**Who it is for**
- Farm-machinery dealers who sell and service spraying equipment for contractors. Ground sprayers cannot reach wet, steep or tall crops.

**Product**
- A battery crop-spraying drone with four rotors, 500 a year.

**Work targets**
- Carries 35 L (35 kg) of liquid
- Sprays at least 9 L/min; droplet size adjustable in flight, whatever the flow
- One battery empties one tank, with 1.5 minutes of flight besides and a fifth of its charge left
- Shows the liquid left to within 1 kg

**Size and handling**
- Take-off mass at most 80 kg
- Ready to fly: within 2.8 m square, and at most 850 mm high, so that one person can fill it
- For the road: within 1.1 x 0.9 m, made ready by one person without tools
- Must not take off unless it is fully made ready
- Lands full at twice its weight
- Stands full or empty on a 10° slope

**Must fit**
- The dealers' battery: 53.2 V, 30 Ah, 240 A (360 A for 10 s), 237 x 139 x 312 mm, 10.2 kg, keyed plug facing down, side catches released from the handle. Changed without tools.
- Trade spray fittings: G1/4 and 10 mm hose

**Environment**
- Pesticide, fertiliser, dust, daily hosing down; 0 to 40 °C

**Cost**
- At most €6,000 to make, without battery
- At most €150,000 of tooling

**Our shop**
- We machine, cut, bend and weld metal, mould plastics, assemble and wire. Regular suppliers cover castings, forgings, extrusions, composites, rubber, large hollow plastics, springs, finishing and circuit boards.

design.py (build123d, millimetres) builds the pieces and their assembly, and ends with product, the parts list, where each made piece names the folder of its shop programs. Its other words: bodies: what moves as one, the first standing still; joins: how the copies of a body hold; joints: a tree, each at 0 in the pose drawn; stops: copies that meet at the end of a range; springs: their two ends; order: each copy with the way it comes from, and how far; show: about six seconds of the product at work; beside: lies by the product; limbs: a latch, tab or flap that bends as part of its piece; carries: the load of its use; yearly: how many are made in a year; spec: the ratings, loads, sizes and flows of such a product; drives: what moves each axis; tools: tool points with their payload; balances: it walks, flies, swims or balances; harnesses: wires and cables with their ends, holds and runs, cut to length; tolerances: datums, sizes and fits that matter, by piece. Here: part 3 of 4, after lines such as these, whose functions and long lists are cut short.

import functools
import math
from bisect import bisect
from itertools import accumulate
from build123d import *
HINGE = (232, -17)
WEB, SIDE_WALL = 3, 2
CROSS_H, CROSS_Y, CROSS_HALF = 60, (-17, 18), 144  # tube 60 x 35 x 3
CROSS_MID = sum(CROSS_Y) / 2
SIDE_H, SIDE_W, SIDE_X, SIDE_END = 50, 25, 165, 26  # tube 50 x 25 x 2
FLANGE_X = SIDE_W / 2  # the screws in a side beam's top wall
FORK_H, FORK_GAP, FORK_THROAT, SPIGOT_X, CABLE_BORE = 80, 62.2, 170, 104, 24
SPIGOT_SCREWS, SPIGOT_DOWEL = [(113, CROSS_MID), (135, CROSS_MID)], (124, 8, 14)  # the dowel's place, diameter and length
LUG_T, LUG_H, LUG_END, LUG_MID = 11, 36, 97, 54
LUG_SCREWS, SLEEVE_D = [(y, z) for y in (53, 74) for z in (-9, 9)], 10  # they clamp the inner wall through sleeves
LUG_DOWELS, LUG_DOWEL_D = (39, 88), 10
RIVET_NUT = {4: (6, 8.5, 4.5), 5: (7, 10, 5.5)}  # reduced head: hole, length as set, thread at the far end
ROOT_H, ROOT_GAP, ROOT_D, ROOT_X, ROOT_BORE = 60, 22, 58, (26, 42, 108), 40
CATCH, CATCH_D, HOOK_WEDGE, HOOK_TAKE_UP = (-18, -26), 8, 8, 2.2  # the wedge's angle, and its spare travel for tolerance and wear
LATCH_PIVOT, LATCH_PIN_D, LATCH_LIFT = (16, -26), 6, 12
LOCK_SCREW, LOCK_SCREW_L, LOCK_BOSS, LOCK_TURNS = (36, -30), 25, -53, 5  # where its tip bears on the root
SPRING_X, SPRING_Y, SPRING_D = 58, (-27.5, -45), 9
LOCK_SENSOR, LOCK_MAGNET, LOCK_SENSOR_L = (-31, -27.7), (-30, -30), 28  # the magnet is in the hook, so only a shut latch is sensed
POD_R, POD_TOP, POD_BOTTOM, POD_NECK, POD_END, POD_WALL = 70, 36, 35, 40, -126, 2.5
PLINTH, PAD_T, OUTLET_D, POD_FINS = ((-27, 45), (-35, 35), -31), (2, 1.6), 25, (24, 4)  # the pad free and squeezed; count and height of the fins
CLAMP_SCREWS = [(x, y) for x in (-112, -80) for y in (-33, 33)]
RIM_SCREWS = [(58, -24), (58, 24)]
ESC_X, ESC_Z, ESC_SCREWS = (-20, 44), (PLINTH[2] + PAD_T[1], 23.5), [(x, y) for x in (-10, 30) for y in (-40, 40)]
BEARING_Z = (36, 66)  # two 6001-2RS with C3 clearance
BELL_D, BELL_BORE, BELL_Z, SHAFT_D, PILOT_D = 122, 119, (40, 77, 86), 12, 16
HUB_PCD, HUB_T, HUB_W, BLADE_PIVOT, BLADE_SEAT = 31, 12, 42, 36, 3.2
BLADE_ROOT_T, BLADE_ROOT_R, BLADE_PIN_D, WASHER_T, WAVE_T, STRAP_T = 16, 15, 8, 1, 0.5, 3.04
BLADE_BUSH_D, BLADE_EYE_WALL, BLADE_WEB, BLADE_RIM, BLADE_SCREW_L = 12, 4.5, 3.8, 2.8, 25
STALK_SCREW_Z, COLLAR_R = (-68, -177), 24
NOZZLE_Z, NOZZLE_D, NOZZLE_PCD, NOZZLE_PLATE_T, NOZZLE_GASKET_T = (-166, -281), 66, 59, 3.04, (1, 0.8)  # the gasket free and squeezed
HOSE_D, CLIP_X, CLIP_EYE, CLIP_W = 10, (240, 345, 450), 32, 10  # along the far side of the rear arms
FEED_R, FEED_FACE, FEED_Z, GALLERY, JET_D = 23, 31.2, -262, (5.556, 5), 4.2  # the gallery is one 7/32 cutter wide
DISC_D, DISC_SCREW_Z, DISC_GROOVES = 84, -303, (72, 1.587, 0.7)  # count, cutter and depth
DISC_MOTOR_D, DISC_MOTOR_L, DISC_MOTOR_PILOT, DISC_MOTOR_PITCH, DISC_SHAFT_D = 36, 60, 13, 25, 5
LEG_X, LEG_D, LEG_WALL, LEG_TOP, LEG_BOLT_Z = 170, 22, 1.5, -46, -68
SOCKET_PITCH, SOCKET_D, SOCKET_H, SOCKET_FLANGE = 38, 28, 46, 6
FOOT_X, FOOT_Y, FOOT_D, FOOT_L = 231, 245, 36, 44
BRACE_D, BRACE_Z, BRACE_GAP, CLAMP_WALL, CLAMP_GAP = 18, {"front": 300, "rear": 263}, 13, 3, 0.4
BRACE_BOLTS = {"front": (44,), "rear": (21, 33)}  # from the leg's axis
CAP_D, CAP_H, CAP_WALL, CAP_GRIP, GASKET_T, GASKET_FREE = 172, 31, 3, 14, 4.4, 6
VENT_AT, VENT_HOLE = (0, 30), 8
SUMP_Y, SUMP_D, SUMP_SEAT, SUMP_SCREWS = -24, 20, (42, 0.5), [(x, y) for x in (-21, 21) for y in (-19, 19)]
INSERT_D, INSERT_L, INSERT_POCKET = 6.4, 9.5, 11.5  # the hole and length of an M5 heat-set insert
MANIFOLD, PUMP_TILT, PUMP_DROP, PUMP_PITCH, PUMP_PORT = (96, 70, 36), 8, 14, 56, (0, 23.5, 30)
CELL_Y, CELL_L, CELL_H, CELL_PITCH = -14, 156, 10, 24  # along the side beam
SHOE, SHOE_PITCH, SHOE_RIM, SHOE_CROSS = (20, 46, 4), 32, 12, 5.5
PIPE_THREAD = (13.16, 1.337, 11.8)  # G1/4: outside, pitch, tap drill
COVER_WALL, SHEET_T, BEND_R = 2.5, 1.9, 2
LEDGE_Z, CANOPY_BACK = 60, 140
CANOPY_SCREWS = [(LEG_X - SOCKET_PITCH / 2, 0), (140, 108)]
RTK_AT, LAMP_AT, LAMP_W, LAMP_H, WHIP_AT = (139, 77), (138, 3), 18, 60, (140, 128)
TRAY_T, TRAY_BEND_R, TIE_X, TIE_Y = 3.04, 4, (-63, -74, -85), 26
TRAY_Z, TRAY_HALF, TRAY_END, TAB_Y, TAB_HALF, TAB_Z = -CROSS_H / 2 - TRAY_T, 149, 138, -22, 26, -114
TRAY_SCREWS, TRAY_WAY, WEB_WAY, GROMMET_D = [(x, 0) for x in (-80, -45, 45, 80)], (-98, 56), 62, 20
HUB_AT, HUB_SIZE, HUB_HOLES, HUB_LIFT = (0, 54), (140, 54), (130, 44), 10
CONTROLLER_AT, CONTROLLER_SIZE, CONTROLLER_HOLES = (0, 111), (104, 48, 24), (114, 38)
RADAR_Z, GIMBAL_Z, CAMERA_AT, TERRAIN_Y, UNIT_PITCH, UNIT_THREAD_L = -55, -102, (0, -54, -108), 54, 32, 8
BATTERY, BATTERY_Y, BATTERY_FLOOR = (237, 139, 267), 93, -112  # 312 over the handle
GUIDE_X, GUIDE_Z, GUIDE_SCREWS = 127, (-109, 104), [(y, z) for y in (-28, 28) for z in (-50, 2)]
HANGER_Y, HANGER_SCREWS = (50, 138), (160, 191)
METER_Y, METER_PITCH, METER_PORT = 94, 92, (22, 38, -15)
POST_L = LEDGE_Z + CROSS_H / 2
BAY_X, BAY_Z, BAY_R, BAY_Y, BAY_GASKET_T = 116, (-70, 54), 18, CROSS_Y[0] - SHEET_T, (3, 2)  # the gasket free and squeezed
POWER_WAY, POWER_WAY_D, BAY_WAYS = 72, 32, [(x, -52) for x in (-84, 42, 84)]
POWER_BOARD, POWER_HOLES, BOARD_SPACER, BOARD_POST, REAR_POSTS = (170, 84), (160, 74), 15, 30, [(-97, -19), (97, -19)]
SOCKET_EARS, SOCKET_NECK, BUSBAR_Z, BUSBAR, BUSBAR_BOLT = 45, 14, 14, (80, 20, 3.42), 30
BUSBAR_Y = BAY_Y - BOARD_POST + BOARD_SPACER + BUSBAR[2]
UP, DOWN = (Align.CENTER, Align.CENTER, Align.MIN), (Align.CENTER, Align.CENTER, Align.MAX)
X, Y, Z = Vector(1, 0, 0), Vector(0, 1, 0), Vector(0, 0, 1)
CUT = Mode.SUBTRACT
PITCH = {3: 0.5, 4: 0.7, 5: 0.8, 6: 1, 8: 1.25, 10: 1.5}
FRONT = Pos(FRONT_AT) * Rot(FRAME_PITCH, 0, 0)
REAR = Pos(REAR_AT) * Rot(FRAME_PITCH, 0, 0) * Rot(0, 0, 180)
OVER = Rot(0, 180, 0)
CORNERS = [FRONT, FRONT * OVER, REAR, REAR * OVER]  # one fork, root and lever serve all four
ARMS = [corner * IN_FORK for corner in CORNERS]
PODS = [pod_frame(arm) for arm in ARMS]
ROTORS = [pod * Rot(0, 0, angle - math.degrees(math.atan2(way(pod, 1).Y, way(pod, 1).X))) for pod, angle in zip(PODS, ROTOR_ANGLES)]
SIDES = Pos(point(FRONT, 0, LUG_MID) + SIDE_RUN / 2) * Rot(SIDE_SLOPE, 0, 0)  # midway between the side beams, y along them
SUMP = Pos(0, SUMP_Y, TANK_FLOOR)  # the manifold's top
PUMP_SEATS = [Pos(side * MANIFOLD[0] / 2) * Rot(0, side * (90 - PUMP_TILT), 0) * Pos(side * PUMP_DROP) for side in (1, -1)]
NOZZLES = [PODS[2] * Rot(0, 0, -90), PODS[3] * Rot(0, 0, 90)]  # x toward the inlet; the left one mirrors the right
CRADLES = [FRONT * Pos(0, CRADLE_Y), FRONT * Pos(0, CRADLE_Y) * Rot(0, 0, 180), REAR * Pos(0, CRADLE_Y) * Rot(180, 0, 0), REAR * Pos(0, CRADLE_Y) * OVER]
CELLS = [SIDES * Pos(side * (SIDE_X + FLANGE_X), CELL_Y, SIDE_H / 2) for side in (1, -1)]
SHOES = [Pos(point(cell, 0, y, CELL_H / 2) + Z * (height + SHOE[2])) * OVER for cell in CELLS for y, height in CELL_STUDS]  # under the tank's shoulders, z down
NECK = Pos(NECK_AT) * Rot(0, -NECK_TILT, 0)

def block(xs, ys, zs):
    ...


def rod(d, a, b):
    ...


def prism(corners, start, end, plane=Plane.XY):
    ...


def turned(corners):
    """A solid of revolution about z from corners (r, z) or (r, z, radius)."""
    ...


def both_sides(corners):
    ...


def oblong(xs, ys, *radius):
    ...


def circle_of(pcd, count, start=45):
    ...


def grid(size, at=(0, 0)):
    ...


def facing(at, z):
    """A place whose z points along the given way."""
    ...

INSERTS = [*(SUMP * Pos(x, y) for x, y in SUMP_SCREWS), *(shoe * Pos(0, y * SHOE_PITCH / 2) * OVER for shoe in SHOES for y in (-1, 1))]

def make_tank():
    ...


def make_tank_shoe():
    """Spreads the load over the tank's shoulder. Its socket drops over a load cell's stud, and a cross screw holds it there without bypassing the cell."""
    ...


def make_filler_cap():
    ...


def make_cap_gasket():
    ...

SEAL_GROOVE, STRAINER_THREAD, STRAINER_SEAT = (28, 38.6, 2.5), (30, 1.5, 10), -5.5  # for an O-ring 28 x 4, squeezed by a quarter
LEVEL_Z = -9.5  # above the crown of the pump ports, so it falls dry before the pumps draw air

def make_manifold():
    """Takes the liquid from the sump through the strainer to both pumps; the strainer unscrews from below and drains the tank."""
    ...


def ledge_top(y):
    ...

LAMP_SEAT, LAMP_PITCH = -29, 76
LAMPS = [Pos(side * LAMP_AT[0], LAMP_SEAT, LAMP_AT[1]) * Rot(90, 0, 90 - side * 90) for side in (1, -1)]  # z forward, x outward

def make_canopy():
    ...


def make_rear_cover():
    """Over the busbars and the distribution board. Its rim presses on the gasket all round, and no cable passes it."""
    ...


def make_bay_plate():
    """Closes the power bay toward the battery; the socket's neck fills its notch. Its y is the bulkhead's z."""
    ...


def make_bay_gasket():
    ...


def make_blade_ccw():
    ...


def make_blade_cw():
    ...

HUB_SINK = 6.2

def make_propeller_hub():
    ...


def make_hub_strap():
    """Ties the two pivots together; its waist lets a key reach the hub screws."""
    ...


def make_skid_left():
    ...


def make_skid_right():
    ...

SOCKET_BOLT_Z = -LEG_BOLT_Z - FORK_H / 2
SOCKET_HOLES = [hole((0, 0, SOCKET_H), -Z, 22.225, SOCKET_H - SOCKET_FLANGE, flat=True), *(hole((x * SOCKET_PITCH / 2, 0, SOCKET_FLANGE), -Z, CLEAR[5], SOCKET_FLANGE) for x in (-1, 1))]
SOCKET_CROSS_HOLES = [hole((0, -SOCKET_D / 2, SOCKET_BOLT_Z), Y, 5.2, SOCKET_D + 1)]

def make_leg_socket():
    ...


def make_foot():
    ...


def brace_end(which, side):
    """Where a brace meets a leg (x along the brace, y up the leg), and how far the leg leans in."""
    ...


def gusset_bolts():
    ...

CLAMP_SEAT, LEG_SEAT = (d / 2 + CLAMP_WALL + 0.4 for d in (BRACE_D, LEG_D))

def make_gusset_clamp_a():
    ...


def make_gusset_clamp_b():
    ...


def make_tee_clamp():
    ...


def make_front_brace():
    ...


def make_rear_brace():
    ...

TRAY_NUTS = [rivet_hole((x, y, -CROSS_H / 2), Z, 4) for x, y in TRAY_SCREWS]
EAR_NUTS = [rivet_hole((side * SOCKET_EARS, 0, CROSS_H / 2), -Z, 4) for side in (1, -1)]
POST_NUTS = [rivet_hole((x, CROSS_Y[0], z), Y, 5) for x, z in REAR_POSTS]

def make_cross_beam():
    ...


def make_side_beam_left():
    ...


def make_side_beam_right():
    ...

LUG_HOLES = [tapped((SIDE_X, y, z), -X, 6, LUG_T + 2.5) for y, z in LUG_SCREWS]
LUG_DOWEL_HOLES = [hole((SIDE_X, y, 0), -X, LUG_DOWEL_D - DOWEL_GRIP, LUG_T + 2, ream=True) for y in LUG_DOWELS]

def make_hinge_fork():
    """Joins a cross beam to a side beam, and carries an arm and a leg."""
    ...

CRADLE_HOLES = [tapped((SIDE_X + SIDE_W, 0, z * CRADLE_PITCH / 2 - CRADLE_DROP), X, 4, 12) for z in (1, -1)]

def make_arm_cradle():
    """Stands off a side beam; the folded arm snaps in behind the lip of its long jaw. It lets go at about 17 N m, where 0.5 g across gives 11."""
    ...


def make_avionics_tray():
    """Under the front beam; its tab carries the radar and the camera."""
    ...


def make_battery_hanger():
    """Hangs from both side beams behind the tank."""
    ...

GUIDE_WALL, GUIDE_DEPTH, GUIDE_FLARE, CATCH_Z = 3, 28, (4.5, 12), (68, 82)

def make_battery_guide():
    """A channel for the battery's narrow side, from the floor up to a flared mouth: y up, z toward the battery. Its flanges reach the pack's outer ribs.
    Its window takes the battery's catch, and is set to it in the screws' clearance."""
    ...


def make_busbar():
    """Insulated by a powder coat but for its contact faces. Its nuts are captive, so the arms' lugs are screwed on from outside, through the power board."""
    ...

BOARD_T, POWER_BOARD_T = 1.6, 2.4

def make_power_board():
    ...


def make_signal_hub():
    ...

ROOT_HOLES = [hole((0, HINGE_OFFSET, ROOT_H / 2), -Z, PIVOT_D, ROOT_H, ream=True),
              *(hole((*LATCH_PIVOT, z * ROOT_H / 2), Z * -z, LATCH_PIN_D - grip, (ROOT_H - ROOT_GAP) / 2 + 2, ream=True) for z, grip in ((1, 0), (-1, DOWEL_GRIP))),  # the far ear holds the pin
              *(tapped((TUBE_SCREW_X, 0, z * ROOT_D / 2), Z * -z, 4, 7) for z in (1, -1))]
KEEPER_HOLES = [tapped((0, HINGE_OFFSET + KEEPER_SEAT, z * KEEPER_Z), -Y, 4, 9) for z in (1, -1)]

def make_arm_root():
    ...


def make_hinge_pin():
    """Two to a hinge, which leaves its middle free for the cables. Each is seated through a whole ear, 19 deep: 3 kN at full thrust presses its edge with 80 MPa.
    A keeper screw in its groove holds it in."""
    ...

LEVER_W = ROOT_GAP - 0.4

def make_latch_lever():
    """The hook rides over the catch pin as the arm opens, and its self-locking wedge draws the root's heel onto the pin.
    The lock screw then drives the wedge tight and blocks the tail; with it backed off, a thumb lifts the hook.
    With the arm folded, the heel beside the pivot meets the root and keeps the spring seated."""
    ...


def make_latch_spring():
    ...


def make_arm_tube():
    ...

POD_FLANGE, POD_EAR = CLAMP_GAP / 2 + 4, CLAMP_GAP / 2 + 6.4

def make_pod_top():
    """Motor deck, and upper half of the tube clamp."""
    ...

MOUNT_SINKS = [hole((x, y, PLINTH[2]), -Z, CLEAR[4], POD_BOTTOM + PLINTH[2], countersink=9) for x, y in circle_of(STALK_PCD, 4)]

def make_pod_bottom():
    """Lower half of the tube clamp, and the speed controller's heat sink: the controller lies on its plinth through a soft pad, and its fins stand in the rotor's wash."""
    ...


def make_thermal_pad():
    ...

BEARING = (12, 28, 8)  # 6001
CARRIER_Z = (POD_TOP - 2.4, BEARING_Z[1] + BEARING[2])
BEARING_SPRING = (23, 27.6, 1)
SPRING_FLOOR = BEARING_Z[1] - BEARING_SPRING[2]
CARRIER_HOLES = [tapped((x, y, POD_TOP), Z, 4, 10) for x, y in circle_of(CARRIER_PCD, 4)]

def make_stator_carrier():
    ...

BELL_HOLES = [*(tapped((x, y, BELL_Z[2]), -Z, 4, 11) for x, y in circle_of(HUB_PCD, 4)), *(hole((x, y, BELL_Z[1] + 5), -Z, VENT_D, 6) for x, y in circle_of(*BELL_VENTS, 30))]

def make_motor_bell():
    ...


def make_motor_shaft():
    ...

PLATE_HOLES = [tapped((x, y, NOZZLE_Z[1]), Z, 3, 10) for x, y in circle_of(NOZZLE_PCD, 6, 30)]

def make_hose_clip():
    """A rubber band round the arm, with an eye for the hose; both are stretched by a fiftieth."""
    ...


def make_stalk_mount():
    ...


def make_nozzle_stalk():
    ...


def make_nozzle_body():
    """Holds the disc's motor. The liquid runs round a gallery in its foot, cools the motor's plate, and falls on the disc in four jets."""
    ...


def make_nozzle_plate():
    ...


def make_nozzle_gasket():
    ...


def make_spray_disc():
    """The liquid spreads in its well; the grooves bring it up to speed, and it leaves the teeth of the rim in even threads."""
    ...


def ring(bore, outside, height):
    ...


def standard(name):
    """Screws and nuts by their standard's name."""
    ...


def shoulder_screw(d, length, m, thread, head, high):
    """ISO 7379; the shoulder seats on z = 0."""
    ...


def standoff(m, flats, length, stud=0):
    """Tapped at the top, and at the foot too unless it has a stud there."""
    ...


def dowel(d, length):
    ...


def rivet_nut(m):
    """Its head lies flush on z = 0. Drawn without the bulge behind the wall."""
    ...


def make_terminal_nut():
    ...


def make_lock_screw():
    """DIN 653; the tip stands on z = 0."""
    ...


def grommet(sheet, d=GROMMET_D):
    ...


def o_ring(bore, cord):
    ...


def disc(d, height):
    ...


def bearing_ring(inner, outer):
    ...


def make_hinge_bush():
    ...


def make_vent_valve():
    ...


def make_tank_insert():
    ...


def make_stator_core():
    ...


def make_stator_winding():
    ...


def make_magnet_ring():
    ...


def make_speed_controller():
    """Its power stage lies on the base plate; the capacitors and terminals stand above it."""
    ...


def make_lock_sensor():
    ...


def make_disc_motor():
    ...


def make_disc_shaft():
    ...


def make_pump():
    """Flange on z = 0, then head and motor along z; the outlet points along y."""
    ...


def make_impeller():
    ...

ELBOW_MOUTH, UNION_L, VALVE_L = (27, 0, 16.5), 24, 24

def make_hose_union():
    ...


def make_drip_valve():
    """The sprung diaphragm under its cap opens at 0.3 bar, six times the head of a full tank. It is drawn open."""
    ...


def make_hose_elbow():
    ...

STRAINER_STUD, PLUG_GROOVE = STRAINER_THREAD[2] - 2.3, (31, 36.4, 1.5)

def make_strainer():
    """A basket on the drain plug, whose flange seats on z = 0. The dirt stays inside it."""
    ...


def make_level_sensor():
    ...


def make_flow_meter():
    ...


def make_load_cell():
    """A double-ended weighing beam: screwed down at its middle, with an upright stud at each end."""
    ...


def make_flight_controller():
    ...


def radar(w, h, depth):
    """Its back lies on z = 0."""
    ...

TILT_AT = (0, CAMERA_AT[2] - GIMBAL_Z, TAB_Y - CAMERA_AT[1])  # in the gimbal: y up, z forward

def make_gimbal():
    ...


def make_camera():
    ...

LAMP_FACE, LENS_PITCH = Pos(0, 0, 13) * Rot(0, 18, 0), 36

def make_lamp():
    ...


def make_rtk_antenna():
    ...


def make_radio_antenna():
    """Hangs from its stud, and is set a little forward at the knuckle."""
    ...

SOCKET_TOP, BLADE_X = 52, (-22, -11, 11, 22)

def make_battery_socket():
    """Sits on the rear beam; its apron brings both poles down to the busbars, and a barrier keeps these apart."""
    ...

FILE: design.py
def make_battery():
    """Stands on z = 0; its connector overhangs toward -y and opens downward."""
    w, d, h = BATTERY
    nose = SOCKET_TOP - BATTERY_FLOOR + 0.5
    with BuildPart() as pack:
        add(prism(oblong((-w / 2 + 1, w / 2 - 1), (-d / 2 + 5, d / 2 - 5), 8), 4, h - 10))
        add([prism(oblong((-w / 2, w / 2), (-d / 2, d / 2), 10), *zs) for zs in ((4, 16), (h - 26, h))])
        chamfer(pack.edges().group_by(Axis.Z)[-1], 6)
        chamfer(pack.edges().group_by(Axis.Z)[0], 4)
        add([prism(oblong((x - 5.5, x + 5.5), (-d / 2 + 0.5, d / 2 - 0.5), 2), 16, h - 30) for x in range(-99, 100, 18)])  # cooling ribs
        add([block((x - 14, x + 14), (-60, 60), (0, 4)) for x in (-90, 90)])
        add(prism(oblong((-38, 38), (-BATTERY_Y - 15, -d / 2 + 8), 5), nose, h - 30))
        add([block((x - 1.1, x + 1.1), (-BATTERY_Y - 9, -BATTERY_Y + 9), (nose, nose + 22)) for x in BLADE_X], mode=CUT)
        add(block((-50, 50), (d / 2 - 14, d / 2), (h - 14, h)), mode=CUT)  # charge gauge
        add(prism(both_sides([(80, h - 1), (40, h + 45, 50)]), -11, 11, Plane.XZ) - prism(both_sides([(70, h - 2), (36, h + 37, 44)]), -12, 12, Plane.XZ))  # handle
        add(prism(oblong((-52, 52), (h + 27, h + 32)), -6, 6, Plane.XZ))  # the release bar, which the lifting hand squeezes to draw both catches in
        top, tip = CATCH_Z[1] - BATTERY_FLOOR - 0.2, GUIDE_X - GUIDE_WALL + 2
        add([prism([(side * (w / 2 - 2), top), (side * tip, top), (side * tip, top - 6), (side * (w / 2 - 2), top - 30)], -11, 11, Plane.XZ) for side in (1, -1)])  # sprung catches
    return pack.part


# Ground equipment
DOCK, DOCK_AT, DOCK_FANS = (350, 298, 252), Pos(-1130, -412) * Rot(0, 0, 4), [(92, 154), (248, 154)]
SPARE_AT, CARRY_OFF = Pos(-618, -184) * Rot(0, 0, 184), 300
REMOTE_AT, SCREEN = Pos(-44, -1258) * Rot(0, 0, -37), ((-92, 92), (42, 154))


def make_dock():
    """Charger and cooling bay; its front left corner stands on the origin."""
    w, d, h = DOCK
    with BuildPart() as dock:
        add([prism(oblong((0, w), (8, h), 12), -y, -y - 8, Plane.XZ) for y in (0, d - 8)])
        add([block((4, w - 4), (8, d - 8), (12, 22)), block((w - 10, w - 4), (8, d - 8), (22, h - 8)), block((4, 12), (8, d - 8), (h - 36, h - 22))])
        add(prism([(8, 22), (170, 22), (250, h - 36), (8, h - 36)], 6, 9, Plane.YZ))
        add(prism([(125, h - 76, 6), (200, h - 76, 6), (215, h - 44, 4), (110, h - 44, 4)], 5, 10, Plane.YZ), mode=CUT)  # hand hole
        add([prism(oblong((124, 240), (8, d - 8), 6), 22, h + 20), prism(oblong((244, w - 10), (60, d - 30), 6), 22, h + 38)])
        add([prism(oblong((x, x + 34), (y, y + 50), 5), h + 20, h + 38) for x, y in ((132, 90), (150, 240), (196, 70))])  # plugs
        add(Pos(215, 150, h + 20) * (prism(both_sides([(70, 0), (50, 46, 30)]), -8, 8, Plane.XZ) - prism(both_sides([(60, -1), (44, 37, 24)]), -9, 9, Plane.XZ)))
        add([rod(26, (x, y, 0), (x, y, 12)) for x, y in grid((w - 70, d - 40), (w / 2, d / 2))])
        add([rod(7, (x, -2, z), (x, 0, z)) for x, z in [*((x, z) for x in (12, w - 12) for z in (50, 130, 210)), *((x, 20) for x in (36, 130, 160, 220, 250, 330))]])  # screw heads
        for x, z in DOCK_FANS:
            add(prism(oblong((x - 60, x + 60), (z - 60, z + 60), 6), 0, 22, Plane.XZ))
            add([rod(114, (x, -22, z), (x, -8, z)), *(rod(8, (u, -22, v), (u, -16, v)) for u, v in grid((105, 105), (x, z)))], mode=CUT)
    return dock.part


def make_fan_guard():
    with BuildPart() as guard:
        Cylinder(56.9, 8, align=UP)
        Cylinder(9, 15, align=UP)
        add([turned([(r, 8), (r + 2.5, 8), (r + 2.5, 14), (r, 14)]) for r in range(14, 55, 8)])
        with PolarLocations(0, 4, 45):
            add(block((8, 56), (-1.2, 1.2), (8, 15)))
    return guard.part


def make_remote():
    """Stands on its lower edge, with the screen toward -y."""
    with BuildPart() as remote:
        add(prism(both_sides([(132, 0, 14), (167, 48, 40), (155, 140, 36), (112, 156), (110, 178, 6)]), -30, 30, Plane.XZ))
        chamfer(remote.faces().sort_by(Axis.Y)[0].edges(), 4)
        add(prism(oblong(*SCREEN, 2), 28, 30, Plane.XZ), mode=CUT)
        for side in (1, -1):
            add(Pos(side * 104, 8, 176) * turned([(0, 0), (7.5, 0), (7, 82), (6, 84), (7, 86), (6.5, 212, 5), (0, 212)]))
            add(Pos(side * 134, -30, 98) * rod(38, -Y, Y * 5), mode=CUT)
            add(facing((side * 134, -25, 98), -Y) * turned([(0, 0), (10, 0), (3, 9), (3, 18), (6, 19), (6, 27, 2), (0, 27)]))
            add([rod(11, (side * x, -33, z), (side * x, -30, z)) for x, z in ((120, 64), (120, 48), (140, 58), (120, 20))])
    return remote.part


def make_remote_screen():
    with BuildPart() as screen:
        add(prism(oblong(*((a + 1.2, b - 1.2) for a, b in SCREEN), 2), 28, 29.5, Plane.XZ))
    return screen.part


# ---------------------------------------------------------------- where each copy stands

def on(frames, *places):
    return [frame * place for frame in (frames if isinstance(frames, list) else [frames]) for place in places]


def in_holes(holes, above=0):
    """Screws in these holes, with their heads so far above the mouths."""
    return [facing(Vector(h["at"]) - Vector(h["along"]) * above, -Vector(h["along"])) for h in holes]


def on_top(x, y, z):
    """The same place on each arm's root, with z upward on all of them."""
    return [arm * facing((x, y, up * z), Z * up) for arm, up in zip(ARMS, UPSIDE)]


UPSIDE = (1, -1, 1, -1)
LEG_SOCKETS = on([FRONT, REAR], *(Pos(side * LEG_X, 0, -FORK_H / 2) * Rot(180, 0, 0) for side in (1, -1)))
GUSSETS, TEES = ([brace_end(which, side)[0] for side in (1, -1)] for which in ("front", "rear"))
BACK_TO_BACK = Rot(180, 0, 0)
PIVOTS = on(ROTORS, *(Rot(0, 0, a) * Pos(BLADE_PIVOT, 0, BELL_Z[2] + HUB_T) for a in (0, 180)))
STRAP_Z = 2 * WASHER_T + BLADE_ROOT_T
GUIDES = on(REAR, *(Plane((side * GUIDE_X, BATTERY_Y, 0), Y * -side, X * -side).location for side in (1, -1)))
BUSBARS = on(REAR, *(Pos(0, BUSBAR_Y, side * BUSBAR_Z) * Rot(90, 0, 0) for side in (1, -1)))
POWER_BOARD_AT = REAR * Pos(0, BUSBAR_Y - BUSBAR[2] - BOARD_SPACER, 0) * Rot(90, 0, 0)
TRAY_TOP, TRAY_UNDER = FRONT * Pos(0, 0, TRAY_Z + TRAY_T), FRONT * Pos(0, 0, TRAY_Z)
SIGNAL_HUB_AT, CONTROLLER = TRAY_TOP * Pos(*HUB_AT, HUB_LIFT), TRAY_TOP * Pos(*CONTROLLER_AT)
FRONT_RADAR, GIMBAL = on(FRONT, *(Pos(0, TAB_Y, z) * Rot(90, 0, 0) for z in (RADAR_Z, GIMBAL_Z)))
TERRAIN_RADAR = TRAY_UNDER * Pos(0, TERRAIN_Y) * OVER
METER = REAR * Pos(0, METER_Y, BATTERY_FLOOR - SHEET_T)
HANGER_BOLTS = on(SIDES, *(Pos(side * (SIDE_X + FLANGE_X), y, SIDE_H / 2) for side in (1, -1) for y in HANGER_SCREWS))
RTKS = on(FRONT, *(Pos(side * RTK_AT[0], RTK_AT[1], ledge_top(RTK_AT[1])) * Rot(math.degrees(ledge_top(1) - ledge_top(0)), 0, 0) for side in (1, -1)))
WHIPS = on(TRAY_UNDER, *(Pos(side * WHIP_AT[0], WHIP_AT[1]) for side in (1, -1)))
FORK_POSTS, TRAY_POSTS = (on(FRONT, Pos(x, y), Pos(-x, y)) for x, y in CANOPY_SCREWS)
BAY = REAR * Pos(0, BAY_Y) * Rot(90, 0, 0)  # on the bay plate, z rearward
BAY_POSTS, BOARD_POSTS = (on(BAY, *(Pos(*at) for at in places)) for places in (REAR_POSTS, grid(POWER_HOLES)))
PUMPS = on(SUMP, *PUMP_SEATS)
UNIONS = on(PUMPS, facing(PUMP_PORT, Y))
LEVEL_SENSOR = SUMP * facing((0, MANIFOLD[1] / 2, LEVEL_Z), Y)
DRAIN = SUMP * Pos(0, 0, -MANIFOLD[2])
NOZZLE_FLOORS = on(NOZZLES, Pos(0, 0, NOZZLE_Z[1] - NOZZLE_GASKET_T[1]))
VALVES = on(NOZZLES, Plane((FEED_FACE, 0, FEED_Z), Z, X).location)
ELBOWS = on(VALVES, Pos(0, 0, VALVE_L))
LARGE_WASHER, THICK_WASHER = (5.3, 15, 1.2), (5.3, 15, 2)
HAND = ("cw", "ccw", "cw", "ccw")

PLACES = {
    "Cross beam": [FRONT, REAR],
    "Side beam left": [SIDES * Pos(SIDE_X)],
    "Side beam right": [SIDES * Pos(-SIDE_X)],
    "Hinge fork": CORNERS,
    "Spigot screw": on(CORNERS, *(facing((x, y, z * CROSS_H / 2), Z * z) for x, y in SPIGOT_SCREWS for z in (1, -1))),
    "Spigot dowel": on(CORNERS, *(facing((SPIGOT_DOWEL[0], CROSS_MID, z * (CROSS_H / 2 + 1 - SPIGOT_DOWEL[2])), Z * z) for z in (1, -1))),
    "Lug dowel": on(CORNERS, *in_holes(LUG_DOWEL_HOLES, -LUG_T - 2)),
    "Lug sleeve": on(CORNERS, *in_holes(LUG_HOLES, SIDE_WALL)),
    "Lug screw": on(CORNERS, *in_holes(LUG_HOLES, SIDE_W)),
    "Hinge bush": on(CORNERS, *(facing((*HINGE, z * FORK_GAP / 2), Z * -z) for z in (1, -1))),
    "Catch pin": on_top(*CATCH, -FORK_H / 2),
    "Catch nut": on(on_top(*CATCH, -FORK_H / 2), BACK_TO_BACK),
    "Lock sensor": on_top(*LOCK_SENSOR, FORK_H / 2),
    "Arm cradle": CRADLES,
    "Cradle screw": on(CRADLES, *in_holes(CRADLE_HOLES, SIDE_WALL)),
    "Grommet": on(FRONT, *(facing((side * WEB_WAY, CROSS_Y[1], 0), -Y) for side in (1, -1))) + on(TRAY_UNDER, *(Pos(side * TRAY_WAY[0], TRAY_WAY[1]) for side in (1, -1))),
    "Large grommet": on([FRONT, REAR], *(facing((side * POWER_WAY, CROSS_Y[0] + WEB, 0), -Y) for side in (1, -1))),
    "Leg socket": LEG_SOCKETS,
    "Socket screw": on(LEG_SOCKETS, *in_holes(SOCKET_HOLES[1:])),
    "Leg bolt": on(LEG_SOCKETS, facing((0, SOCKET_D / 2, SOCKET_BOLT_Z), Y)),
    "Leg nut": on(LEG_SOCKETS, *in_holes(SOCKET_CROSS_HOLES)),
    "Skid left": [Pos()],
    "Skid right": [Pos()],
    "Foot": [facing((x, y, FOOT_D / 2), Y) for x in (FOOT_X, -FOOT_X) for y in (-FOOT_Y, FOOT_Y)],
    "Front brace": [GUSSETS[0] * Pos(GUSSETS[0].position.X)],
    "Rear brace": [TEES[0] * Pos(TEES[0].position.X)],
    "Gusset clamp A": GUSSETS,
    "Gusset clamp B": on(GUSSETS, BACK_TO_BACK),
    "Tee clamp": on(TEES, Pos(), BACK_TO_BACK),
    "Gusset screw": [g * facing((x, y, z * (CLAMP_GAP / 2 + CLAMP_WALL)), Z * z) for g, z in zip(GUSSETS, (-1, 1)) for x, y in gusset_bolts()],
    "Gusset nut": [g * facing((x, y, z * (CLAMP_GAP / 2 + CLAMP_WALL)), Z * z) for g, z in zip(GUSSETS, (1, -1)) for x, y in gusset_bolts()],
    **{name: [end * facing((x, 0, z * sign * CLAMP_SEAT), Z * z * sign) for ends, which in ((GUSSETS, "front"), (TEES, "rear")) for end, z in zip(ends, (-1, 1)) for x in BRACE_BOLTS[which]]
       for name, sign in (("Brace bolt", 1), ("Brace nut", -1))},
    **{name: [end * facing(Z * z * sign * LEG_SEAT, Z * z * sign) for end, z in zip(GUSSETS + TEES, (-1, 1, -1, 1))] for name, sign in (("Clamp bolt", 1), ("Clamp nut", -1))},
    "Arm root": ARMS,
    "Hinge pin": on(CORNERS, *(facing((*HINGE, 0), Z * z) for z in (1, -1))),
    "Keeper screw": on(ARMS, *in_holes(KEEPER_HOLES)),
    "Lock screw": on(ARMS, facing((*LOCK_SCREW, 0), -Y)),
    "Lock magnet": on_top(*LOCK_MAGNET, LEVER_W / 2 - 3),
    "Latch lever": ARMS,
    "Latch pin": on(ARMS, Pos(*LATCH_PIVOT, -ROOT_H / 2)),
    "Latch spring": on(ARMS, facing((SPRING_X, SPRING_Y[0], 0), -Y)),
    "Arm tube": ARMS[:2] + on(ARMS[2:], BACK_TO_BACK),
    "Tube screw": on(ARMS, *in_holes(ROOT_HOLES[-2:])),
    "Pod top": PODS,
    "Pod bottom": PODS,

    "Pod screw": on(PODS, *(facing((x, y, -POD_FLANGE), -Z) for x, y in CLAMP_SCREWS + RIM_SCREWS)),
    "Speed controller": PODS,
    "Thermal pad": on(PODS, Pos(0, 0, PLINTH[2])),
    "Controller screw": on(PODS, *(facing((x, y, ESC_Z[1] - 3), -Z) for x, y in ESC_SCREWS)),
    "Stator carrier": PODS,
    "Carrier screw": on(PODS, *in_holes(CARRIER_HOLES, POD_WALL)),
    "Stator core": PODS,
    "Stator winding": PODS,
    "Bearing outer ring": on(PODS, *(Pos(0, 0, z) for z in BEARING_Z)),
    "Bearing inner ring": on(PODS, *(Pos(0, 0, z) for z in BEARING_Z)),
    "Bearing spring": on(PODS, Pos(0, 0, SPRING_FLOOR)),
    "Motor bell": ROTORS,
    "Magnet ring": ROTORS,
    "Motor shaft": ROTORS,
    "Shaft spacer": on(ROTORS, Pos(0, 0, CARRIER_Z[1])),
    "Bearing sleeve": on(ROTORS, Pos(0, 0, BEARING_Z[0] + BEARING[2])),
    "Shaft washer": on(ROTORS, facing(Z * BEARING_Z[0], -Z)),
    "Shaft screw": on(ROTORS, facing(Z * (BEARING_Z[0] - THICK_WASHER[2]), -Z)),
    "Propeller hub": on(ROTORS, Pos(0, 0, BELL_Z[2])),
    "Hub screw": on(ROTORS, *in_holes(BELL_HOLES[:4], HUB_T - HUB_SINK)),
    **{f"Blade {hand}": [p * Pos(0, 0, STRAP_Z / 2) for k, p in enumerate(PIVOTS) if HAND[k // 2] == hand] for hand in ("cw", "ccw")},
    "Blade washer": on(PIVOTS, Pos(), Pos(0, 0, STRAP_Z - WASHER_T)),
    "Blade bush": on(PIVOTS, Pos(0, 0, WASHER_T)),
    "Hub strap": on(ROTORS, Pos(0, 0, BELL_Z[2] + HUB_T + STRAP_Z)),
    "Wave washer": on(PIVOTS, Pos(0, 0, STRAP_Z + STRAP_T)),
    "Blade screw": on(PIVOTS, Pos(0, 0, -BLADE_SEAT)),
    "Hose clip": on(ARMS[2:], *(Pos(x) * Rot(0, 90, 0) for x in CLIP_X)),
    "Stalk mount": NOZZLES,
    "Mount screw": on(NOZZLES, *in_holes(MOUNT_SINKS)),
    "Nozzle stalk": NOZZLES,
    "Stalk screw": on(NOZZLES, *(facing((0, y * COLLAR_R, z), Y * y) for z in STALK_SCREW_Z for y in (1, -1))),
    "Nozzle body": NOZZLES,
    "Drip valve": VALVES,
    "Hose elbow": ELBOWS,
    "Nozzle gasket": NOZZLE_FLOORS,
    "Nozzle plate": on(NOZZLE_FLOORS, Pos(0, 0, -NOZZLE_PLATE_T)),
    "Plate screw": on(NOZZLES, *in_holes(PLATE_HOLES, NOZZLE_PLATE_T + NOZZLE_GASKET_T[1])),
    "Disc motor": NOZZLE_FLOORS,
    "Disc shaft": NOZZLE_FLOORS,
    "Disc motor screw": on(NOZZLE_FLOORS, *(facing((x, y, -NOZZLE_PLATE_T), -Z) for x, y in circle_of(DISC_MOTOR_PITCH, 2, 90))),
    "Spray disc": NOZZLES,
    "Disc set screw": on(NOZZLES, facing((7, 0, DISC_SCREW_Z), X)),
    "Battery hanger": [REAR],
    "Hanger screw": on(HANGER_BOLTS, facing(Z * -SIDE_WALL, -Z)),
    "Hanger nut": on(HANGER_BOLTS, Pos(0, 0, SHEET_T)),
    "Battery guide": GUIDES,
    "Guide screw": on(GUIDES, *(Pos(y, z, GUIDE_WALL) for y, z in GUIDE_SCREWS)),
    "Guide nut": on(GUIDES, *(facing((y, z, -SHEET_T), -Z) for y, z in GUIDE_SCREWS)),
    "Flow meter": [METER],
    "Meter screw": on(METER, *(Pos(side * METER_PITCH / 2, 0, SHEET_T) for side in (1, -1))),
    "Meter nut": on(METER, *(facing((side * METER_PITCH / 2, 0, -3), -Z) for side in (1, -1))),
    "Battery socket": [REAR],
    "Ear screw": on(REAR, *(Pos(side * SOCKET_EARS, 0, CROSS_H / 2 + 3) for side in (1, -1))),
    "Ear nut": on(REAR, *in_holes(EAR_NUTS)),
    "Post nut": on(REAR, *in_holes(POST_NUTS)),
    "Busbar": BUSBARS,
    "Terminal screw": on(BUSBARS, *(Pos(side * BUSBAR_BOLT, 0, BUSBAR[2]) for side in (1, -1))),
    "Terminal nut": on(BUSBARS, *(facing(X * side * BUSBAR_BOLT, -Z) for side in (1, -1))),
    "Pole spacer": on(BUSBARS, Pos(0, 0, BUSBAR[2])),
    "Power board": [POWER_BOARD_AT],
    "Pole screw": on(BUSBARS, Pos(0, 0, BUSBAR[2] + BOARD_SPACER + POWER_BOARD_T)),
    "Bay plate": [BAY * Pos(0, 0, -SHEET_T)],
    "Bay gasket": [BAY],
    "Bay grommet": on(BAY, *(facing((x, z, 0), -Z) for x, z in BAY_WAYS)),
    "Bay post": BAY_POSTS,
    "Board post": BOARD_POSTS,
    "Cover post": on(TRAY_POSTS, Pos(0, 0, TRAY_Z + TRAY_T + LARGE_WASHER[2])),
    "Post screw": on(TRAY_POSTS, facing(Z * TRAY_Z, -Z)),
    "Rear cover": [REAR],
    "Rear cover screw": on(BAY_POSTS, Pos(0, 0, POST_L + COVER_WALL)),
    "Avionics tray": [FRONT],
    "Tray screw": on(TRAY_UNDER, *(facing((x, y, 0), -Z) for x, y in TRAY_SCREWS)),
    "Tray nut": on(FRONT, *in_holes(TRAY_NUTS)),
    "Board standoff": on(TRAY_TOP, *(Pos(x, y) for x, y in grid(HUB_HOLES, HUB_AT))),
    "Standoff screw": on(TRAY_UNDER, *(facing((x, y, 0), -Z) for x, y in grid(HUB_HOLES, HUB_AT))) + on(BOARD_POSTS, facing(Z * -SHEET_T, -Z)),
    "Signal hub": [SIGNAL_HUB_AT],
    "Board screw": on(SIGNAL_HUB_AT, *(Pos(x, y, BOARD_T) for x, y in grid(HUB_HOLES))) + on(BOARD_POSTS, Pos(0, 0, BOARD_POST + POWER_BOARD_T)),
    "Flight controller": [CONTROLLER],
    "Flight controller screw": on(CONTROLLER, *(Pos(x, y, 3) for x, y in grid(CONTROLLER_HOLES))),
    "Flight controller nut": on(CONTROLLER, *(facing((x, y, -TRAY_T), -Z) for x, y in grid(CONTROLLER_HOLES))),
    "Obstacle radar": [FRONT_RADAR],
    "Terrain radar": [TERRAIN_RADAR],
    "Gimbal": [GIMBAL],
    "Camera": [GIMBAL * Pos(TILT_AT)],
    "Sensor screw": on([FRONT_RADAR, GIMBAL, TERRAIN_RADAR], *(facing((side * UNIT_PITCH / 2, 0, -TRAY_T), -Z) for side in (1, -1))),
    "Radio antenna": WHIPS,
    "RTK antenna": RTKS,
    "Antenna nut": on(WHIPS, Pos(0, 0, TRAY_T)) + on(RTKS, facing(Z * -COVER_WALL, -Z)),
    "Canopy post": on(FORK_POSTS, Pos(0, 0, FORK_H / 2)),
    "Post washer": on(TRAY_POSTS, Pos(0, 0, TRAY_Z + TRAY_T)),
    "Canopy": [FRONT],
    "Canopy screw": on(FRONT, *(Pos(side * x, y, ledge_top(y + 3)) for x, y in CANOPY_SCREWS for side in (1, -1))),
    "Lamp": on(FRONT, *LAMPS),
    "Lamp lens": on(on(FRONT, *LAMPS), *(LAMP_FACE * Pos(0, side * LENS_PITCH / 2, -2) for side in (1, -1))),
    "Lamp screw": on(on(FRONT, *LAMPS), *(facing((0, side * LAMP_PITCH / 2, -2), -Z) for side in (1, -1))),
    "Load cell": CELLS,
    "Cell screw": on(CELLS, *(facing((0, side * CELL_PITCH / 2, -SIDE_WALL), -Z) for side in (1, -1))),
    "Tank": [Pos()],
    "Cap gasket": [NECK * Pos(0, 0, GASKET_T - GASKET_FREE)],
    "Filler cap": [NECK],
    "Vent valve": [NECK * Pos(*VENT_AT, GASKET_T)],
    "Tank insert": INSERTS,
    "Tank shoe": SHOES,
    "Shoe screw": on(SHOES, *(Pos(0, y * SHOE_PITCH / 2, SHOE[2]) for y in (-1, 1))),
    "Tank screw": [facing(shoe.position + Vector(side * (SHOE[0] / 2 - 0.17), 0, -SHOE[2] - SHOE_CROSS), X * side) for shoe, side in zip(SHOES, (1, 1, -1, -1))],
    "Manifold": [SUMP],
    "Manifold screw": on(SUMP, *(facing((x, y, -MANIFOLD[2]), -Z) for x, y in SUMP_SCREWS)),
    "Sump seal": [SUMP * Pos(0, 0, (SUMP_SEAT[1] - SEAL_GROOVE[2]) / 2)],
    "Strainer": [DRAIN],
    "Strainer seal": [DRAIN * Pos(0, 0, -PLUG_GROOVE[2] / 2)],
    "Level sensor": [LEVEL_SENSOR],
    "Pump": PUMPS,
    "Impeller": PUMPS,
    "Pump seal": on(PUMPS, Pos(0, 0, 0.75)),
    "Pump screw": on(PUMPS, *(Pos(0, side * PUMP_PITCH / 2, 5) for side in (1, -1))),
    "Hose union": UNIONS,
    "Battery": [REAR * Pos(0, BATTERY_Y, BATTERY_FLOOR), SPARE_AT],  # one stands by the dock
    "Dock": [DOCK_AT],
    "Fan guard": on(DOCK_AT, *(facing((x, -8, z), -Y) for x, z in DOCK_FANS)),
    "Remote": [REMOTE_AT],
    "Remote screen": [REMOTE_AT],
}

STANDARD = {
    "Spigot screw": "ISO4762 M5x12", "Lug screw": "ISO4762 M6x35", "Catch nut": "ISO7040 M6", "Cradle screw": "ISO7380 M4x12", "Socket screw": "ISO4762 M5x14",
    "Leg bolt": "ISO4762 M5x35", "Leg nut": "ISO7040 M5", "Gusset screw": "ISO7380 M4x12", "Gusset nut": "ISO10511 M4", "Brace bolt": "ISO7380 M4x30", "Brace nut": "ISO10511 M4",
    "Tube screw": "ISO7380 M4x6", "Pod screw": "ISO7380 M5x10", "Controller screw": "ISO4762 M3x8", "Carrier screw": "ISO4762 M4x10",
    "Shaft screw": "ISO4762 M5x12", "Hub screw": "ISO4762 M4x14", "Mount screw": "ISO10642 M4x12", "Stalk screw": "ISO7380 M3x8", "Plate screw": "ISO7380 M3x12",
    "Disc motor screw": "ISO7380 M3x8", "Disc set screw": "ISO4026 M3x5", "Hanger screw": "ISO7380 M5x12", "Hanger nut": "ISO7040 M5", "Guide screw": "ISO7380 M4x12",
    "Guide nut": "ISO10511 M4", "Meter screw": "ISO7380 M4x12", "Meter nut": "ISO10511 M4", "Ear screw": "ISO7380 M4x12", "Terminal screw": "ISO4762 M5x10",
    "Pole screw": "ISO7380 M6x10", "Post screw": "ISO7380 M5x12", "Rear cover screw": "ISO7380 M5x12", "Tray screw": "ISO7380 M4x12",
    "Standoff screw": "ISO7380 M3x8", "Board screw": "ISO7380 M3x6", "Flight controller screw": "ISO7380 M4x12", "Flight controller nut": "ISO10511 M4",
    "Sensor screw": "ISO7380 M4x10", "Antenna nut": "ISO4035 M8", "Canopy screw": "ISO7380 M5x12", "Lamp screw": "TAPPING 2.9x9.5", "Cell screw": "ISO4762 M5x12",
    "Manifold screw": "ISO7380 M5x45", "Pump screw": "ISO4762 M4x16", "Clamp bolt": "ISO7380 M4x35", "Clamp nut": "ISO10511 M4", "Shoe screw": "ISO7380 M5x12",
    "Tank screw": "ISO4762 M4x20", "Keeper screw": "ISO4762 M4x8",
}


def copies(name, shape=None):
    shape = standard(STANDARD[name]) if shape is None else shape
    return [shape.moved(place) for place in PLACES[name]]


if __name__ == "__main__":
    assembly = Compound(children=[
        *copies("Cross beam", make_cross_beam()),  # Cross beam
        *copies("Side beam left", make_side_beam_left()),  # Side beam left
        *copies("Side beam right", make_side_beam_right()),  # Side beam right
        *copies("Hinge fork", make_hinge_fork()),  # Hinge fork
        *copies("Spigot screw"),  # Spigot screw
        *copies("Spigot dowel", dowel(*SPIGOT_DOWEL[1:])),  # Spigot dowel
        *copies("Lug dowel", dowel(LUG_DOWEL_D, 40)),  # Lug dowel
        *copies("Lug sleeve", ring(6.4, SLEEVE_D, SIDE_W - SIDE_WALL)),  # Lug sleeve
        *copies("Lug screw"),  # Lug screw
        *copies("Hinge bush", make_hinge_bush()),  # Hinge bush
        *copies("Catch pin", shoulder_screw(CATCH_D, FORK_H, 6, 11, 13, 5.5)),  # Catch pin
        *copies("Catch nut"),  # Catch nut
        *copies("Lock sensor", make_lock_sensor()),  # Lock sensor
        *copies("Arm cradle", make_arm_cradle()),  # Arm cradle
        *copies("Cradle screw"),  # Cradle screw
        *copies("Grommet", grommet(WEB)),  # Grommet
        *copies("Large grommet", grommet(WEB, POWER_WAY_D)),  # Large grommet
        *copies("Leg socket", make_leg_socket()),  # Leg socket
        *copies("Socket screw"),  # Socket screw
        *copies("Leg bolt"),  # Leg bolt
        *copies("Leg nut"),  # Leg nut
        *copies("Skid left", make_skid_left()),  # Skid left
        *copies("Skid right", make_skid_right()),  # Skid right
        *copies("Foot", make_foot()),  # Foot
        *copies("Front brace", make_front_brace()),  # Front brace
        *copies("Rear brace", make_rear_brace()),  # Rear brace
        *copies("Gusset clamp A", make_gusset_clamp_a()),  # Gusset clamp A
        *copies("Gusset clamp B", make_gusset_clamp_b()),  # Gusset clamp B
        *copies("Tee clamp", make_tee_clamp()),  # Tee clamp
        *copies("Gusset screw"),  # Gusset screw
        *copies("Gusset nut"),  # Gusset nut
        *copies("Brace bolt"),  # Brace bolt
        *copies("Brace nut"),  # Brace nut
        *copies("Clamp bolt"),  # Clamp bolt
        *copies("Clamp nut"),  # Clamp nut
        *copies("Arm root", make_arm_root()),  # Arm root
        *copies("Hinge pin", make_hinge_pin()),  # Hinge pin
        *copies("Keeper screw"),  # Keeper screw
        *copies("Lock screw", make_lock_screw()),  # Lock screw
        *copies("Lock magnet", disc(6, 3)),  # Lock magnet
        *copies("Latch lever", make_latch_lever()),  # Latch lever
        *copies("Latch pin", dowel(LATCH_PIN_D, ROOT_H)),  # Latch pin
        *copies("Latch spring", make_latch_spring()),  # Latch spring
        *copies("Arm tube", make_arm_tube()),  # Arm tube
        *copies("Tube screw"),  # Tube screw
        *copies("Pod top", make_pod_top()),  # Pod top
        *copies("Pod bottom", make_pod_bottom()),  # Pod bottom
        *copies("Pod screw"),  # Pod screw
        *copies("Speed controller", make_speed_controller()),  # Speed controller
        *copies("Thermal pad", make_thermal_pad()),  # Thermal pad
        *copies("Controller screw"),  # Controller screw
        *copies("Stator carrier", make_stator_carrier()),  # Stator carrier
        *copies("Carrier screw"),  # Carrier screw
        *copies("Stator core", make_stator_core()),  # Stator core
        *copies("Stator winding", make_stator_winding()),  # Stator winding
        *copies("Bearing outer ring", bearing_ring(17.6, BEARING[1])),  # Bearing outer ring
        *copies("Bearing inner ring", bearing_ring(BEARING[0], 17.1)),  # Bearing inner ring
        *copies("Bearing spring", ring(*BEARING_SPRING)),  # Bearing spring
        *copies("Motor bell", make_motor_bell()),  # Motor bell
        *copies("Magnet ring", make_magnet_ring()),  # Magnet ring
        *copies("Motor shaft", make_motor_shaft()),  # Motor shaft
        *copies("Shaft spacer", ring(12.1, 16, BELL_Z[1] - CARRIER_Z[1])),  # Shaft spacer
        *copies("Bearing sleeve", ring(12.1, 16, BEARING_Z[1] - BEARING_Z[0] - BEARING[2])),  # Bearing sleeve
        *copies("Shaft washer", ring(*THICK_WASHER)),  # Shaft washer
        *copies("Shaft screw"),  # Shaft screw
        *copies("Propeller hub", make_propeller_hub()),  # Propeller hub
        *copies("Hub screw"),  # Hub screw
        *copies("Blade cw", make_blade_cw()),  # Blade cw
        *copies("Blade ccw", make_blade_ccw()),  # Blade ccw
        *copies("Blade washer", ring(8.2, 20, WASHER_T)),  # Blade washer
        *copies("Blade bush", ring(BLADE_PIN_D + 0.04, BLADE_BUSH_D, BLADE_ROOT_T)),  # Blade bush
        *copies("Hub strap", make_hub_strap()),  # Hub strap
        *copies("Wave washer", ring(8.4, 16, WAVE_T)),  # Wave washer
        *copies("Blade screw", shoulder_screw(BLADE_PIN_D, BLADE_SCREW_L, 6, 11, 13, 5.5)),  # Blade screw
        *copies("Hose clip", make_hose_clip()),  # Hose clip
        *copies("Stalk mount", make_stalk_mount()),  # Stalk mount
        *copies("Mount screw"),  # Mount screw
        *copies("Nozzle stalk", make_nozzle_stalk()),  # Nozzle stalk
        *copies("Stalk screw"),  # Stalk screw
        *copies("Nozzle body", make_nozzle_body()),  # Nozzle body
        *copies("Drip valve", make_drip_valve()),  # Drip valve
        *copies("Hose elbow", make_hose_elbow()),  # Hose elbow
        *copies("Nozzle gasket", make_nozzle_gasket()),  # Nozzle gasket
        *copies("Nozzle plate", make_nozzle_plate()),  # Nozzle plate
        *copies("Plate screw"),  # Plate screw
        *copies("Disc motor", make_disc_motor()),  # Disc motor
        *copies("Disc shaft", make_disc_shaft()),  # Disc shaft
        *copies("Disc motor screw"),  # Disc motor screw
        *copies("Spray disc", make_spray_disc()),  # Spray disc
        *copies("Disc set screw"),  # Disc set screw
        *copies("Battery hanger", make_battery_hanger()),  # Battery hanger
        *copies("Hanger screw"),  # Hanger screw
        *copies("Hanger nut"),  # Hanger nut
        *copies("Battery guide", make_battery_guide()),  # Battery guide
        *copies("Guide screw"),  # Guide screw
        *copies("Guide nut"),  # Guide nut
        *copies("Flow meter", make_flow_meter()),  # Flow meter
        *copies("Meter screw"),  # Meter screw
        *copies("Meter nut"),  # Meter nut
        *copies("Battery socket", make_battery_socket()),  # Battery socket
        *copies("Ear screw"),  # Ear screw
        *copies("Ear nut", rivet_nut(4)),  # Ear nut
        *copies("Post nut", rivet_nut(5)),  # Post nut
        *copies("Busbar", make_busbar()),  # Busbar
        *copies("Terminal screw"),  # Terminal screw
        *copies("Terminal nut", make_terminal_nut()),  # Terminal nut
        *copies("Pole spacer", standoff(6, 10, BOARD_SPACER, 10)),  # Pole spacer
        *copies("Power board", make_power_board()),  # Power board
        *copies("Pole screw"),  # Pole screw
        *copies("Bay plate", make_bay_plate()),  # Bay plate
        *copies("Bay gasket", make_bay_gasket()),  # Bay gasket
        *copies("Bay grommet", grommet(SHEET_T)),  # Bay grommet
        *copies("Bay post", standoff(5, 8, POST_L, 12)),  # Bay post
        *copies("Board post", standoff(3, 5.5, BOARD_POST)),  # Board post
        *copies("Cover post", standoff(5, 8, POST_L)),  # Cover post
        *copies("Post screw"),  # Post screw
        *copies("Rear cover", make_rear_cover()),  # Rear cover
        *copies("Rear cover screw"),  # Rear cover screw
        *copies("Avionics tray", make_avionics_tray()),  # Avionics tray
        *copies("Tray screw"),  # Tray screw
        *copies("Tray nut", rivet_nut(4)),  # Tray nut
        *copies("Board standoff", standoff(3, 5.5, HUB_LIFT)),  # Board standoff
        *copies("Standoff screw"),  # Standoff screw
        *copies("Signal hub", make_signal_hub()),  # Signal hub
        *copies("Board screw"),  # Board screw
        *copies("Flight controller", make_flight_controller()),  # Flight controller
        *copies("Flight controller screw"),  # Flight controller screw
        *copies("Flight controller nut"),  # Flight controller nut
        *copies("Obstacle radar", radar(56, 54, 38)),  # Obstacle radar
        *copies("Terrain radar", radar(76, 52, 20)),  # Terrain radar
        *copies("Gimbal", make_gimbal()),  # Gimbal
        *copies("Camera", make_camera()),  # Camera
        *copies("Sensor screw"),  # Sensor screw
        *copies("Radio antenna", make_radio_antenna()),  # Radio antenna
        *copies("RTK antenna", make_rtk_antenna()),  # RTK antenna
        *copies("Antenna nut"),  # Antenna nut
        *copies("Canopy post", standoff(5, 8, LEDGE_Z - FORK_H / 2, 8)),  # Canopy post
        *copies("Post washer", ring(*LARGE_WASHER)),  # Post washer
        *copies("Canopy", make_canopy()),  # Canopy
        *copies("Canopy screw"),  # Canopy screw
        *copies("Lamp", make_lamp()),  # Lamp
        *copies("Lamp lens", disc(12, 2.5)),  # Lamp lens
        *copies("Lamp screw"),  # Lamp screw
        *copies("Load cell", make_load_cell()),  # Load cell
        *copies("Cell screw"),  # Cell screw
        *copies("Tank", make_tank()),  # Tank
        *copies("Cap gasket", make_cap_gasket()),  # Cap gasket
        *copies("Filler cap", make_filler_cap()),  # Filler cap
        *copies("Vent valve", make_vent_valve()),  # Vent valve
        *copies("Tank insert", make_tank_insert()),  # Tank insert
        *copies("Tank shoe", make_tank_shoe()),  # Tank shoe
        *copies("Shoe screw"),  # Shoe screw
        *copies("Tank screw"),  # Tank screw
        *copies("Manifold", make_manifold()),  # Manifold
        *copies("Manifold screw"),  # Manifold screw
        *copies("Sump seal", o_ring(28, 4)),  # Sump seal
        *copies("Strainer", make_strainer()),  # Strainer
        *copies("Strainer seal", o_ring(31, 2)),  # Strainer seal
        *copies("Level sensor", make_level_sensor()),  # Level sensor
        *copies("Pump", make_pump()),  # Pump
        *copies("Impeller", make_impeller()),  # Impeller
        *copies("Pump seal", o_ring(13, 2)),  # Pump seal
        *copies("Pump screw"),  # Pump screw
        *copies("Hose union", make_hose_union()),  # Hose union
        *copies("Battery", make_battery()),  # Battery
        *copies("Dock", make_dock()),  # Dock
        *copies("Fan guard", make_fan_guard()),  # Fan guard
        *copies("Remote", make_remote()),  # Remote
        *copies("Remote screen", make_remote_screen()),  # Remote screen
    ])


# ---------------------------------------------------------------- product

def each(name):
    return [f"{name}-{k + 1}" for k in range(len(PLACES[name]))]


def share(name, n, of=4):
    """The copies that belong to arm n, or to unit n of so many."""
    count = len(PLACES[name]) // of
    return each(name)[(n - 1) * count:n * count]


def made(name, material, finish, **more):
    return {name: {"folder": name.lower().replace(" ", "_"), "material": material, "finish": finish, **more}}


def bought(what, material, finish, grams, *threads):
    return {"bought": what, "material": material, "finish": finish, "grams": grams, **({"threads": list(threads)} if threads else {})}


def thread(male, d, start, end, pitch=None):
    return {"male": male, "d": d, "pitch": pitch or PITCH[d], "from": start, "to": end}


ALLOY, SHEET, NYLON, ACETAL = "aluminium 6061-T6", "aluminium 5052-H32", "PA6-GF30", "acetal (POM)"
ANODISED, BLACK, BLUE = "black anodised", "black plastic", "#2f9fdc plastic"
MOTOR = "frameless outrunner motor 111 x 18, 36N42P, 95 KV, 54 V 2400 W"
DISC_MOTOR = "sealed brushless motor 36 x 60 with driver, 54 V 450 W, 15000 rpm"  # 5 L/min brought to the rim's 66 m/s takes 0.23 N m
PUMP = "brushless pump motor with impeller head, driver and check valve, 54 V 70 W, 12000 rpm, 5 L/min at 1.2 bar"  # 17 m/s at the vane tips: 1.45 bar when shut off
CAMERA = "1080p camera on a one-axis servo gimbal, 12 V 3 W"
LAMP, DOCK_NAME, REMOTE = "twin LED headlamp, 12 V 3.5 W", "charging and cooling dock with two 120 mm fans (ground equipment)", "remote control with screen (ground equipment)"
UNIT_THREADS = [thread(False, 4, (x, 0, 0), (x, 0, UNIT_THREAD_L)) for x in (-UNIT_PITCH / 2, UNIT_PITCH / 2)]

# Nuts have nylon inserts. Screws in tapped metal take medium threadlocker, which is not listed among the joins
PIECES = {
    **{k: v for name in ("Cross beam", "Side beam left", "Side beam right", "Hinge fork", "Leg socket", "Arm root", "Latch lever", "Stator carrier", "Motor bell", "Propeller hub",
                         "Hub strap", "Nozzle stalk", "Nozzle plate", "Spray disc", "Front brace", "Rear brace") for k, v in made(name, ALLOY, ANODISED).items()},
    **made("Skid left", ALLOY, "black paint"), **made("Skid right", ALLOY, "black paint"),  # powder coat, as on the pod top
    **{k: v for name in ("Gusset clamp A", "Gusset clamp B", "Tee clamp", "Tank shoe") for k, v in made(name, NYLON, BLACK).items()},
    **{k: v for name in ("Arm cradle", "Stalk mount", "Nozzle body", "Manifold") for k, v in made(name, ACETAL, BLACK).items()},
    **made("Blade cw", NYLON, "#55585c plastic"), **made("Blade ccw", NYLON, "#55585c plastic"),
    **made("Battery guide", NYLON, BLUE), **made("Canopy", "ASA", BLUE), **made("Rear cover", "ASA", BLACK),
    **made("Battery hanger", SHEET, ANODISED), **made("Avionics tray", SHEET, ANODISED), **made("Busbar", "copper", "tin"),
    **made("Pod top", "aluminium A380", "black paint"), **made("Pod bottom", "aluminium A380", "black paint"),
    **made("Thermal pad", "silicone", "grey rubber"),  # self-adhesive filled gap pad of 5 W/m K
    **made("Nozzle gasket", "rubber FKM", "black rubber"), **made("Bay gasket", "foam", "black rubber"), **made("Bay plate", SHEET, ANODISED),
    **made("Hinge pin", "stainless steel 420", "stainless steel"), **made("Motor shaft", "stainless steel 420", "stainless steel"), **made("Latch spring", "stainless steel 304", "stainless steel"),
    **{k: v for name in ("Foot", "Hose clip") for k, v in made(name, "rubber EPDM", "black rubber").items()},
    **made("Cap gasket", "foam", "black rubber"),  # closed-cell EPDM sponge, stretched over the cap's spigot
    **made("Power board", "FR4", "green plastic"), **made("Signal hub", "FR4", "green plastic"),
    **made("Tank", "HDPE", "#ecebe4 plastic"), **made("Filler cap", "PP", BLACK),
    **{name: {"bought": size, "finish": "stainless steel", "material": "stainless steel 304"} for name, size in STANDARD.items()},
    "Bearing outer ring": {"bought": "BEARING 6001"}, "Bearing inner ring": {"bought": "BEARING 6001"}, "Lock magnet": {"bought": "MAGNET 6x3"},
    "Wave washer": {"bought": "DIN137 M8"},  # drawn flat in the gap in which it presses
    **{name: {"bought": f"ORING {size}", "material": "rubber FKM"} for name, size in (("Sump seal", "28x4"), ("Strainer seal", "31x2"), ("Pump seal", "13x2"))},
    "Hinge bush": bought("flanged plain bush 12 x 14 x 10, flange 20, plastic", "filled pa6 with solid lubricant", "dark grey plastic", 0.8),  # sold oversize for a 14 H7 seat
    **{name: bought(f"shoulder screw {size}, M{m}, ISO 7379, 12.9, black zinc flake", "alloy steel 12.9", "blackened steel", grams, thread(True, m, Z * 0, Z * -length))
       for name, size, m, length, grams in (("Blade screw", "8 x 25", 6, 11, 17.1), ("Catch pin", "8 x 80", 6, 11, 38.8))},
    **{name: {"bought": f"ISO2338 {size}", "material": "stainless steel 304", "finish": "stainless steel"} for name, size in (("Latch pin", "6x60"), ("Spigot dowel", "8x14"), ("Lug dowel", "10x40"))},  # m6
    "Lug sleeve": bought("spacer sleeve 6.4 x 10 x 23", "stainless steel 304", "stainless steel", 8.4),
    **{name: bought(f"blind rivet nut M{m}, reduced head", "stainless steel 304", "stainless steel", grams, thread(False, m, Z * (RIVET_NUT[m][2] - RIVET_NUT[m][1]), Z * -RIVET_NUT[m][1]))
       for name, m, grams in (("Tray nut", 4, 1), ("Ear nut", 4, 1), ("Post nut", 5, 1.4))},
    "Terminal nut": {"bought": "CLINCH M5"},
    "Lock screw": bought("knurled thumb screw DIN 653 M6 x 25 with a nylon locking patch, blackened", "stainless steel 304", "blackened steel", 23, thread(True, 6, Z * 0, Z * LOCK_SCREW_L)),
    "Bearing spring": bought("wave spring washer 27.6 x 23 x 0.3, 40 N at a height of 1", "spring steel", "steel", 0.5),  # drawn at its working height
    "Bearing sleeve": bought("spacer sleeve 12 x 16 x 22, ground to length", "stainless steel 304", "stainless steel", 15),
    "Blade washer": bought("nylon shim washer 8.2 x 20 x 1", "PA6", BLACK, 0.3),
    "Blade bush": bought("plain bush 8 x 12 x 16", "sintered bronze", "bronze", 6.7),
    "Vent valve": bought("duckbill vent valve for an 8 mm hole", "rubber FKM", "black rubber", 1),
    "Arm tube": bought("carbon fibre tube 50 x 46, cut to 550 and cross-drilled", "carbon fibre", "#1c1e22 plastic", 255),
    "Shaft spacer": bought("spacer ring 12 x 16 x 3", "stainless steel 304", "stainless steel", 2),
    "Shaft washer": bought("thick washer M5, DIN 7349, 200 HV", "stainless steel 304", "stainless steel", 2.4),
    "Post washer": bought("large washer M5, ISO 7093", "stainless steel 304", "stainless steel", 1.5),
    "Pole spacer": bought("hexagon standoff M6 x 15, male and female", "brass", "brass", 10.7, thread(True, 6, Z * 0, Z * -10), thread(False, 6, Z * BOARD_SPACER, Z * 3)),
    "Cover post": bought("hexagon standoff M5 x 90, tapped both ends", "aluminium", "aluminium", 12, thread(False, 5, Z * 0, Z * 12), thread(False, 5, Z * POST_L, Z * (POST_L - 12))),
    "Bay post": bought("hexagon standoff M5 x 90, male and female", "aluminium", "aluminium", 13, thread(True, 5, Z * 0, Z * -12), thread(False, 5, Z * POST_L, Z * (POST_L - 12))),
    "Board post": bought("hexagon standoff M3 x 30, tapped both ends", "aluminium", "aluminium", 1.8, thread(False, 3, Z * 0, Z * 12), thread(False, 3, Z * BOARD_POST, Z * (BOARD_POST - 12))),
    "Canopy post": bought("hexagon standoff M5 x 20, male and female", "aluminium", "aluminium", 3, thread(True, 5, Z * 0, Z * -8), thread(False, 5, Z * 20, Z * 8)),
    "Board standoff": bought("hexagon standoff M3 x 10, tapped through", "brass", "brass", 1.6, thread(False, 3, Z * 0, Z * HUB_LIFT)),
    "Tank insert": bought("knurled heat-set insert M5 x 9.5", "brass", "brass", 1.1, thread(False, 5, Z * 0, Z * INSERT_L)),
    "Grommet": bought("rubber grommet 16 in a 20 hole, for 3 mm", "rubber EPDM", "black rubber", 1.5),
    "Large grommet": bought("rubber grommet 28 in a 32 hole, for 3 mm", "rubber EPDM", "black rubber", 2.5),
    "Bay grommet": bought("rubber grommet 16 in a 20 hole, for 2 mm", "rubber EPDM", "black rubber", 1.3),
    "Drip valve": bought("diaphragm anti-drip check valve, opens at 0.3 bar, G1/4 male with O-ring and female", "PP", BLACK, 16, thread(True, PIPE_THREAD[0], Z * 0, Z * -7, PIPE_THREAD[1]),
                         thread(False, PIPE_THREAD[0], Z * VALVE_L, Z * (VALVE_L - 9), PIPE_THREAD[1])),

    **{name: bought(f"{kind} for 10 mm spray hose, G1/4 male with O-ring, 10 bar", "PBT", BLACK, grams, thread(True, PIPE_THREAD[0], Z * 0, Z * -7, PIPE_THREAD[1]))
       for name, kind, grams in (("Hose elbow", "swivel elbow", 24), ("Hose union", "straight union", 29))},
    "Strainer": bought("basket strainer, 50 mesh, on a drain plug M30 x 1.5", "PP", BLACK, 12, thread(True, STRAINER_THREAD[0], Z * 0, Z * STRAINER_STUD, STRAINER_THREAD[1])),
    "Stator core": bought(MOTOR, "electrical steel", "steel", 400), "Stator winding": bought(MOTOR, "copper", "copper", 230), "Magnet ring": bought(MOTOR, "steel", "steel", 185),
    "Speed controller": bought("potted FOC speed controller, 14S, 80 A, 150 A peak, CAN and PWM, with a sealed nozzle outlet fused at 12 A", "aluminium", "dark grey paint", 210),
    "Lock sensor": bought("potted Hall switch M8 with a side lead, 12 V 5 mA", "PBT", BLACK, 6, thread(True, 8, Z * 0, Z * -LOCK_SENSOR_L)),
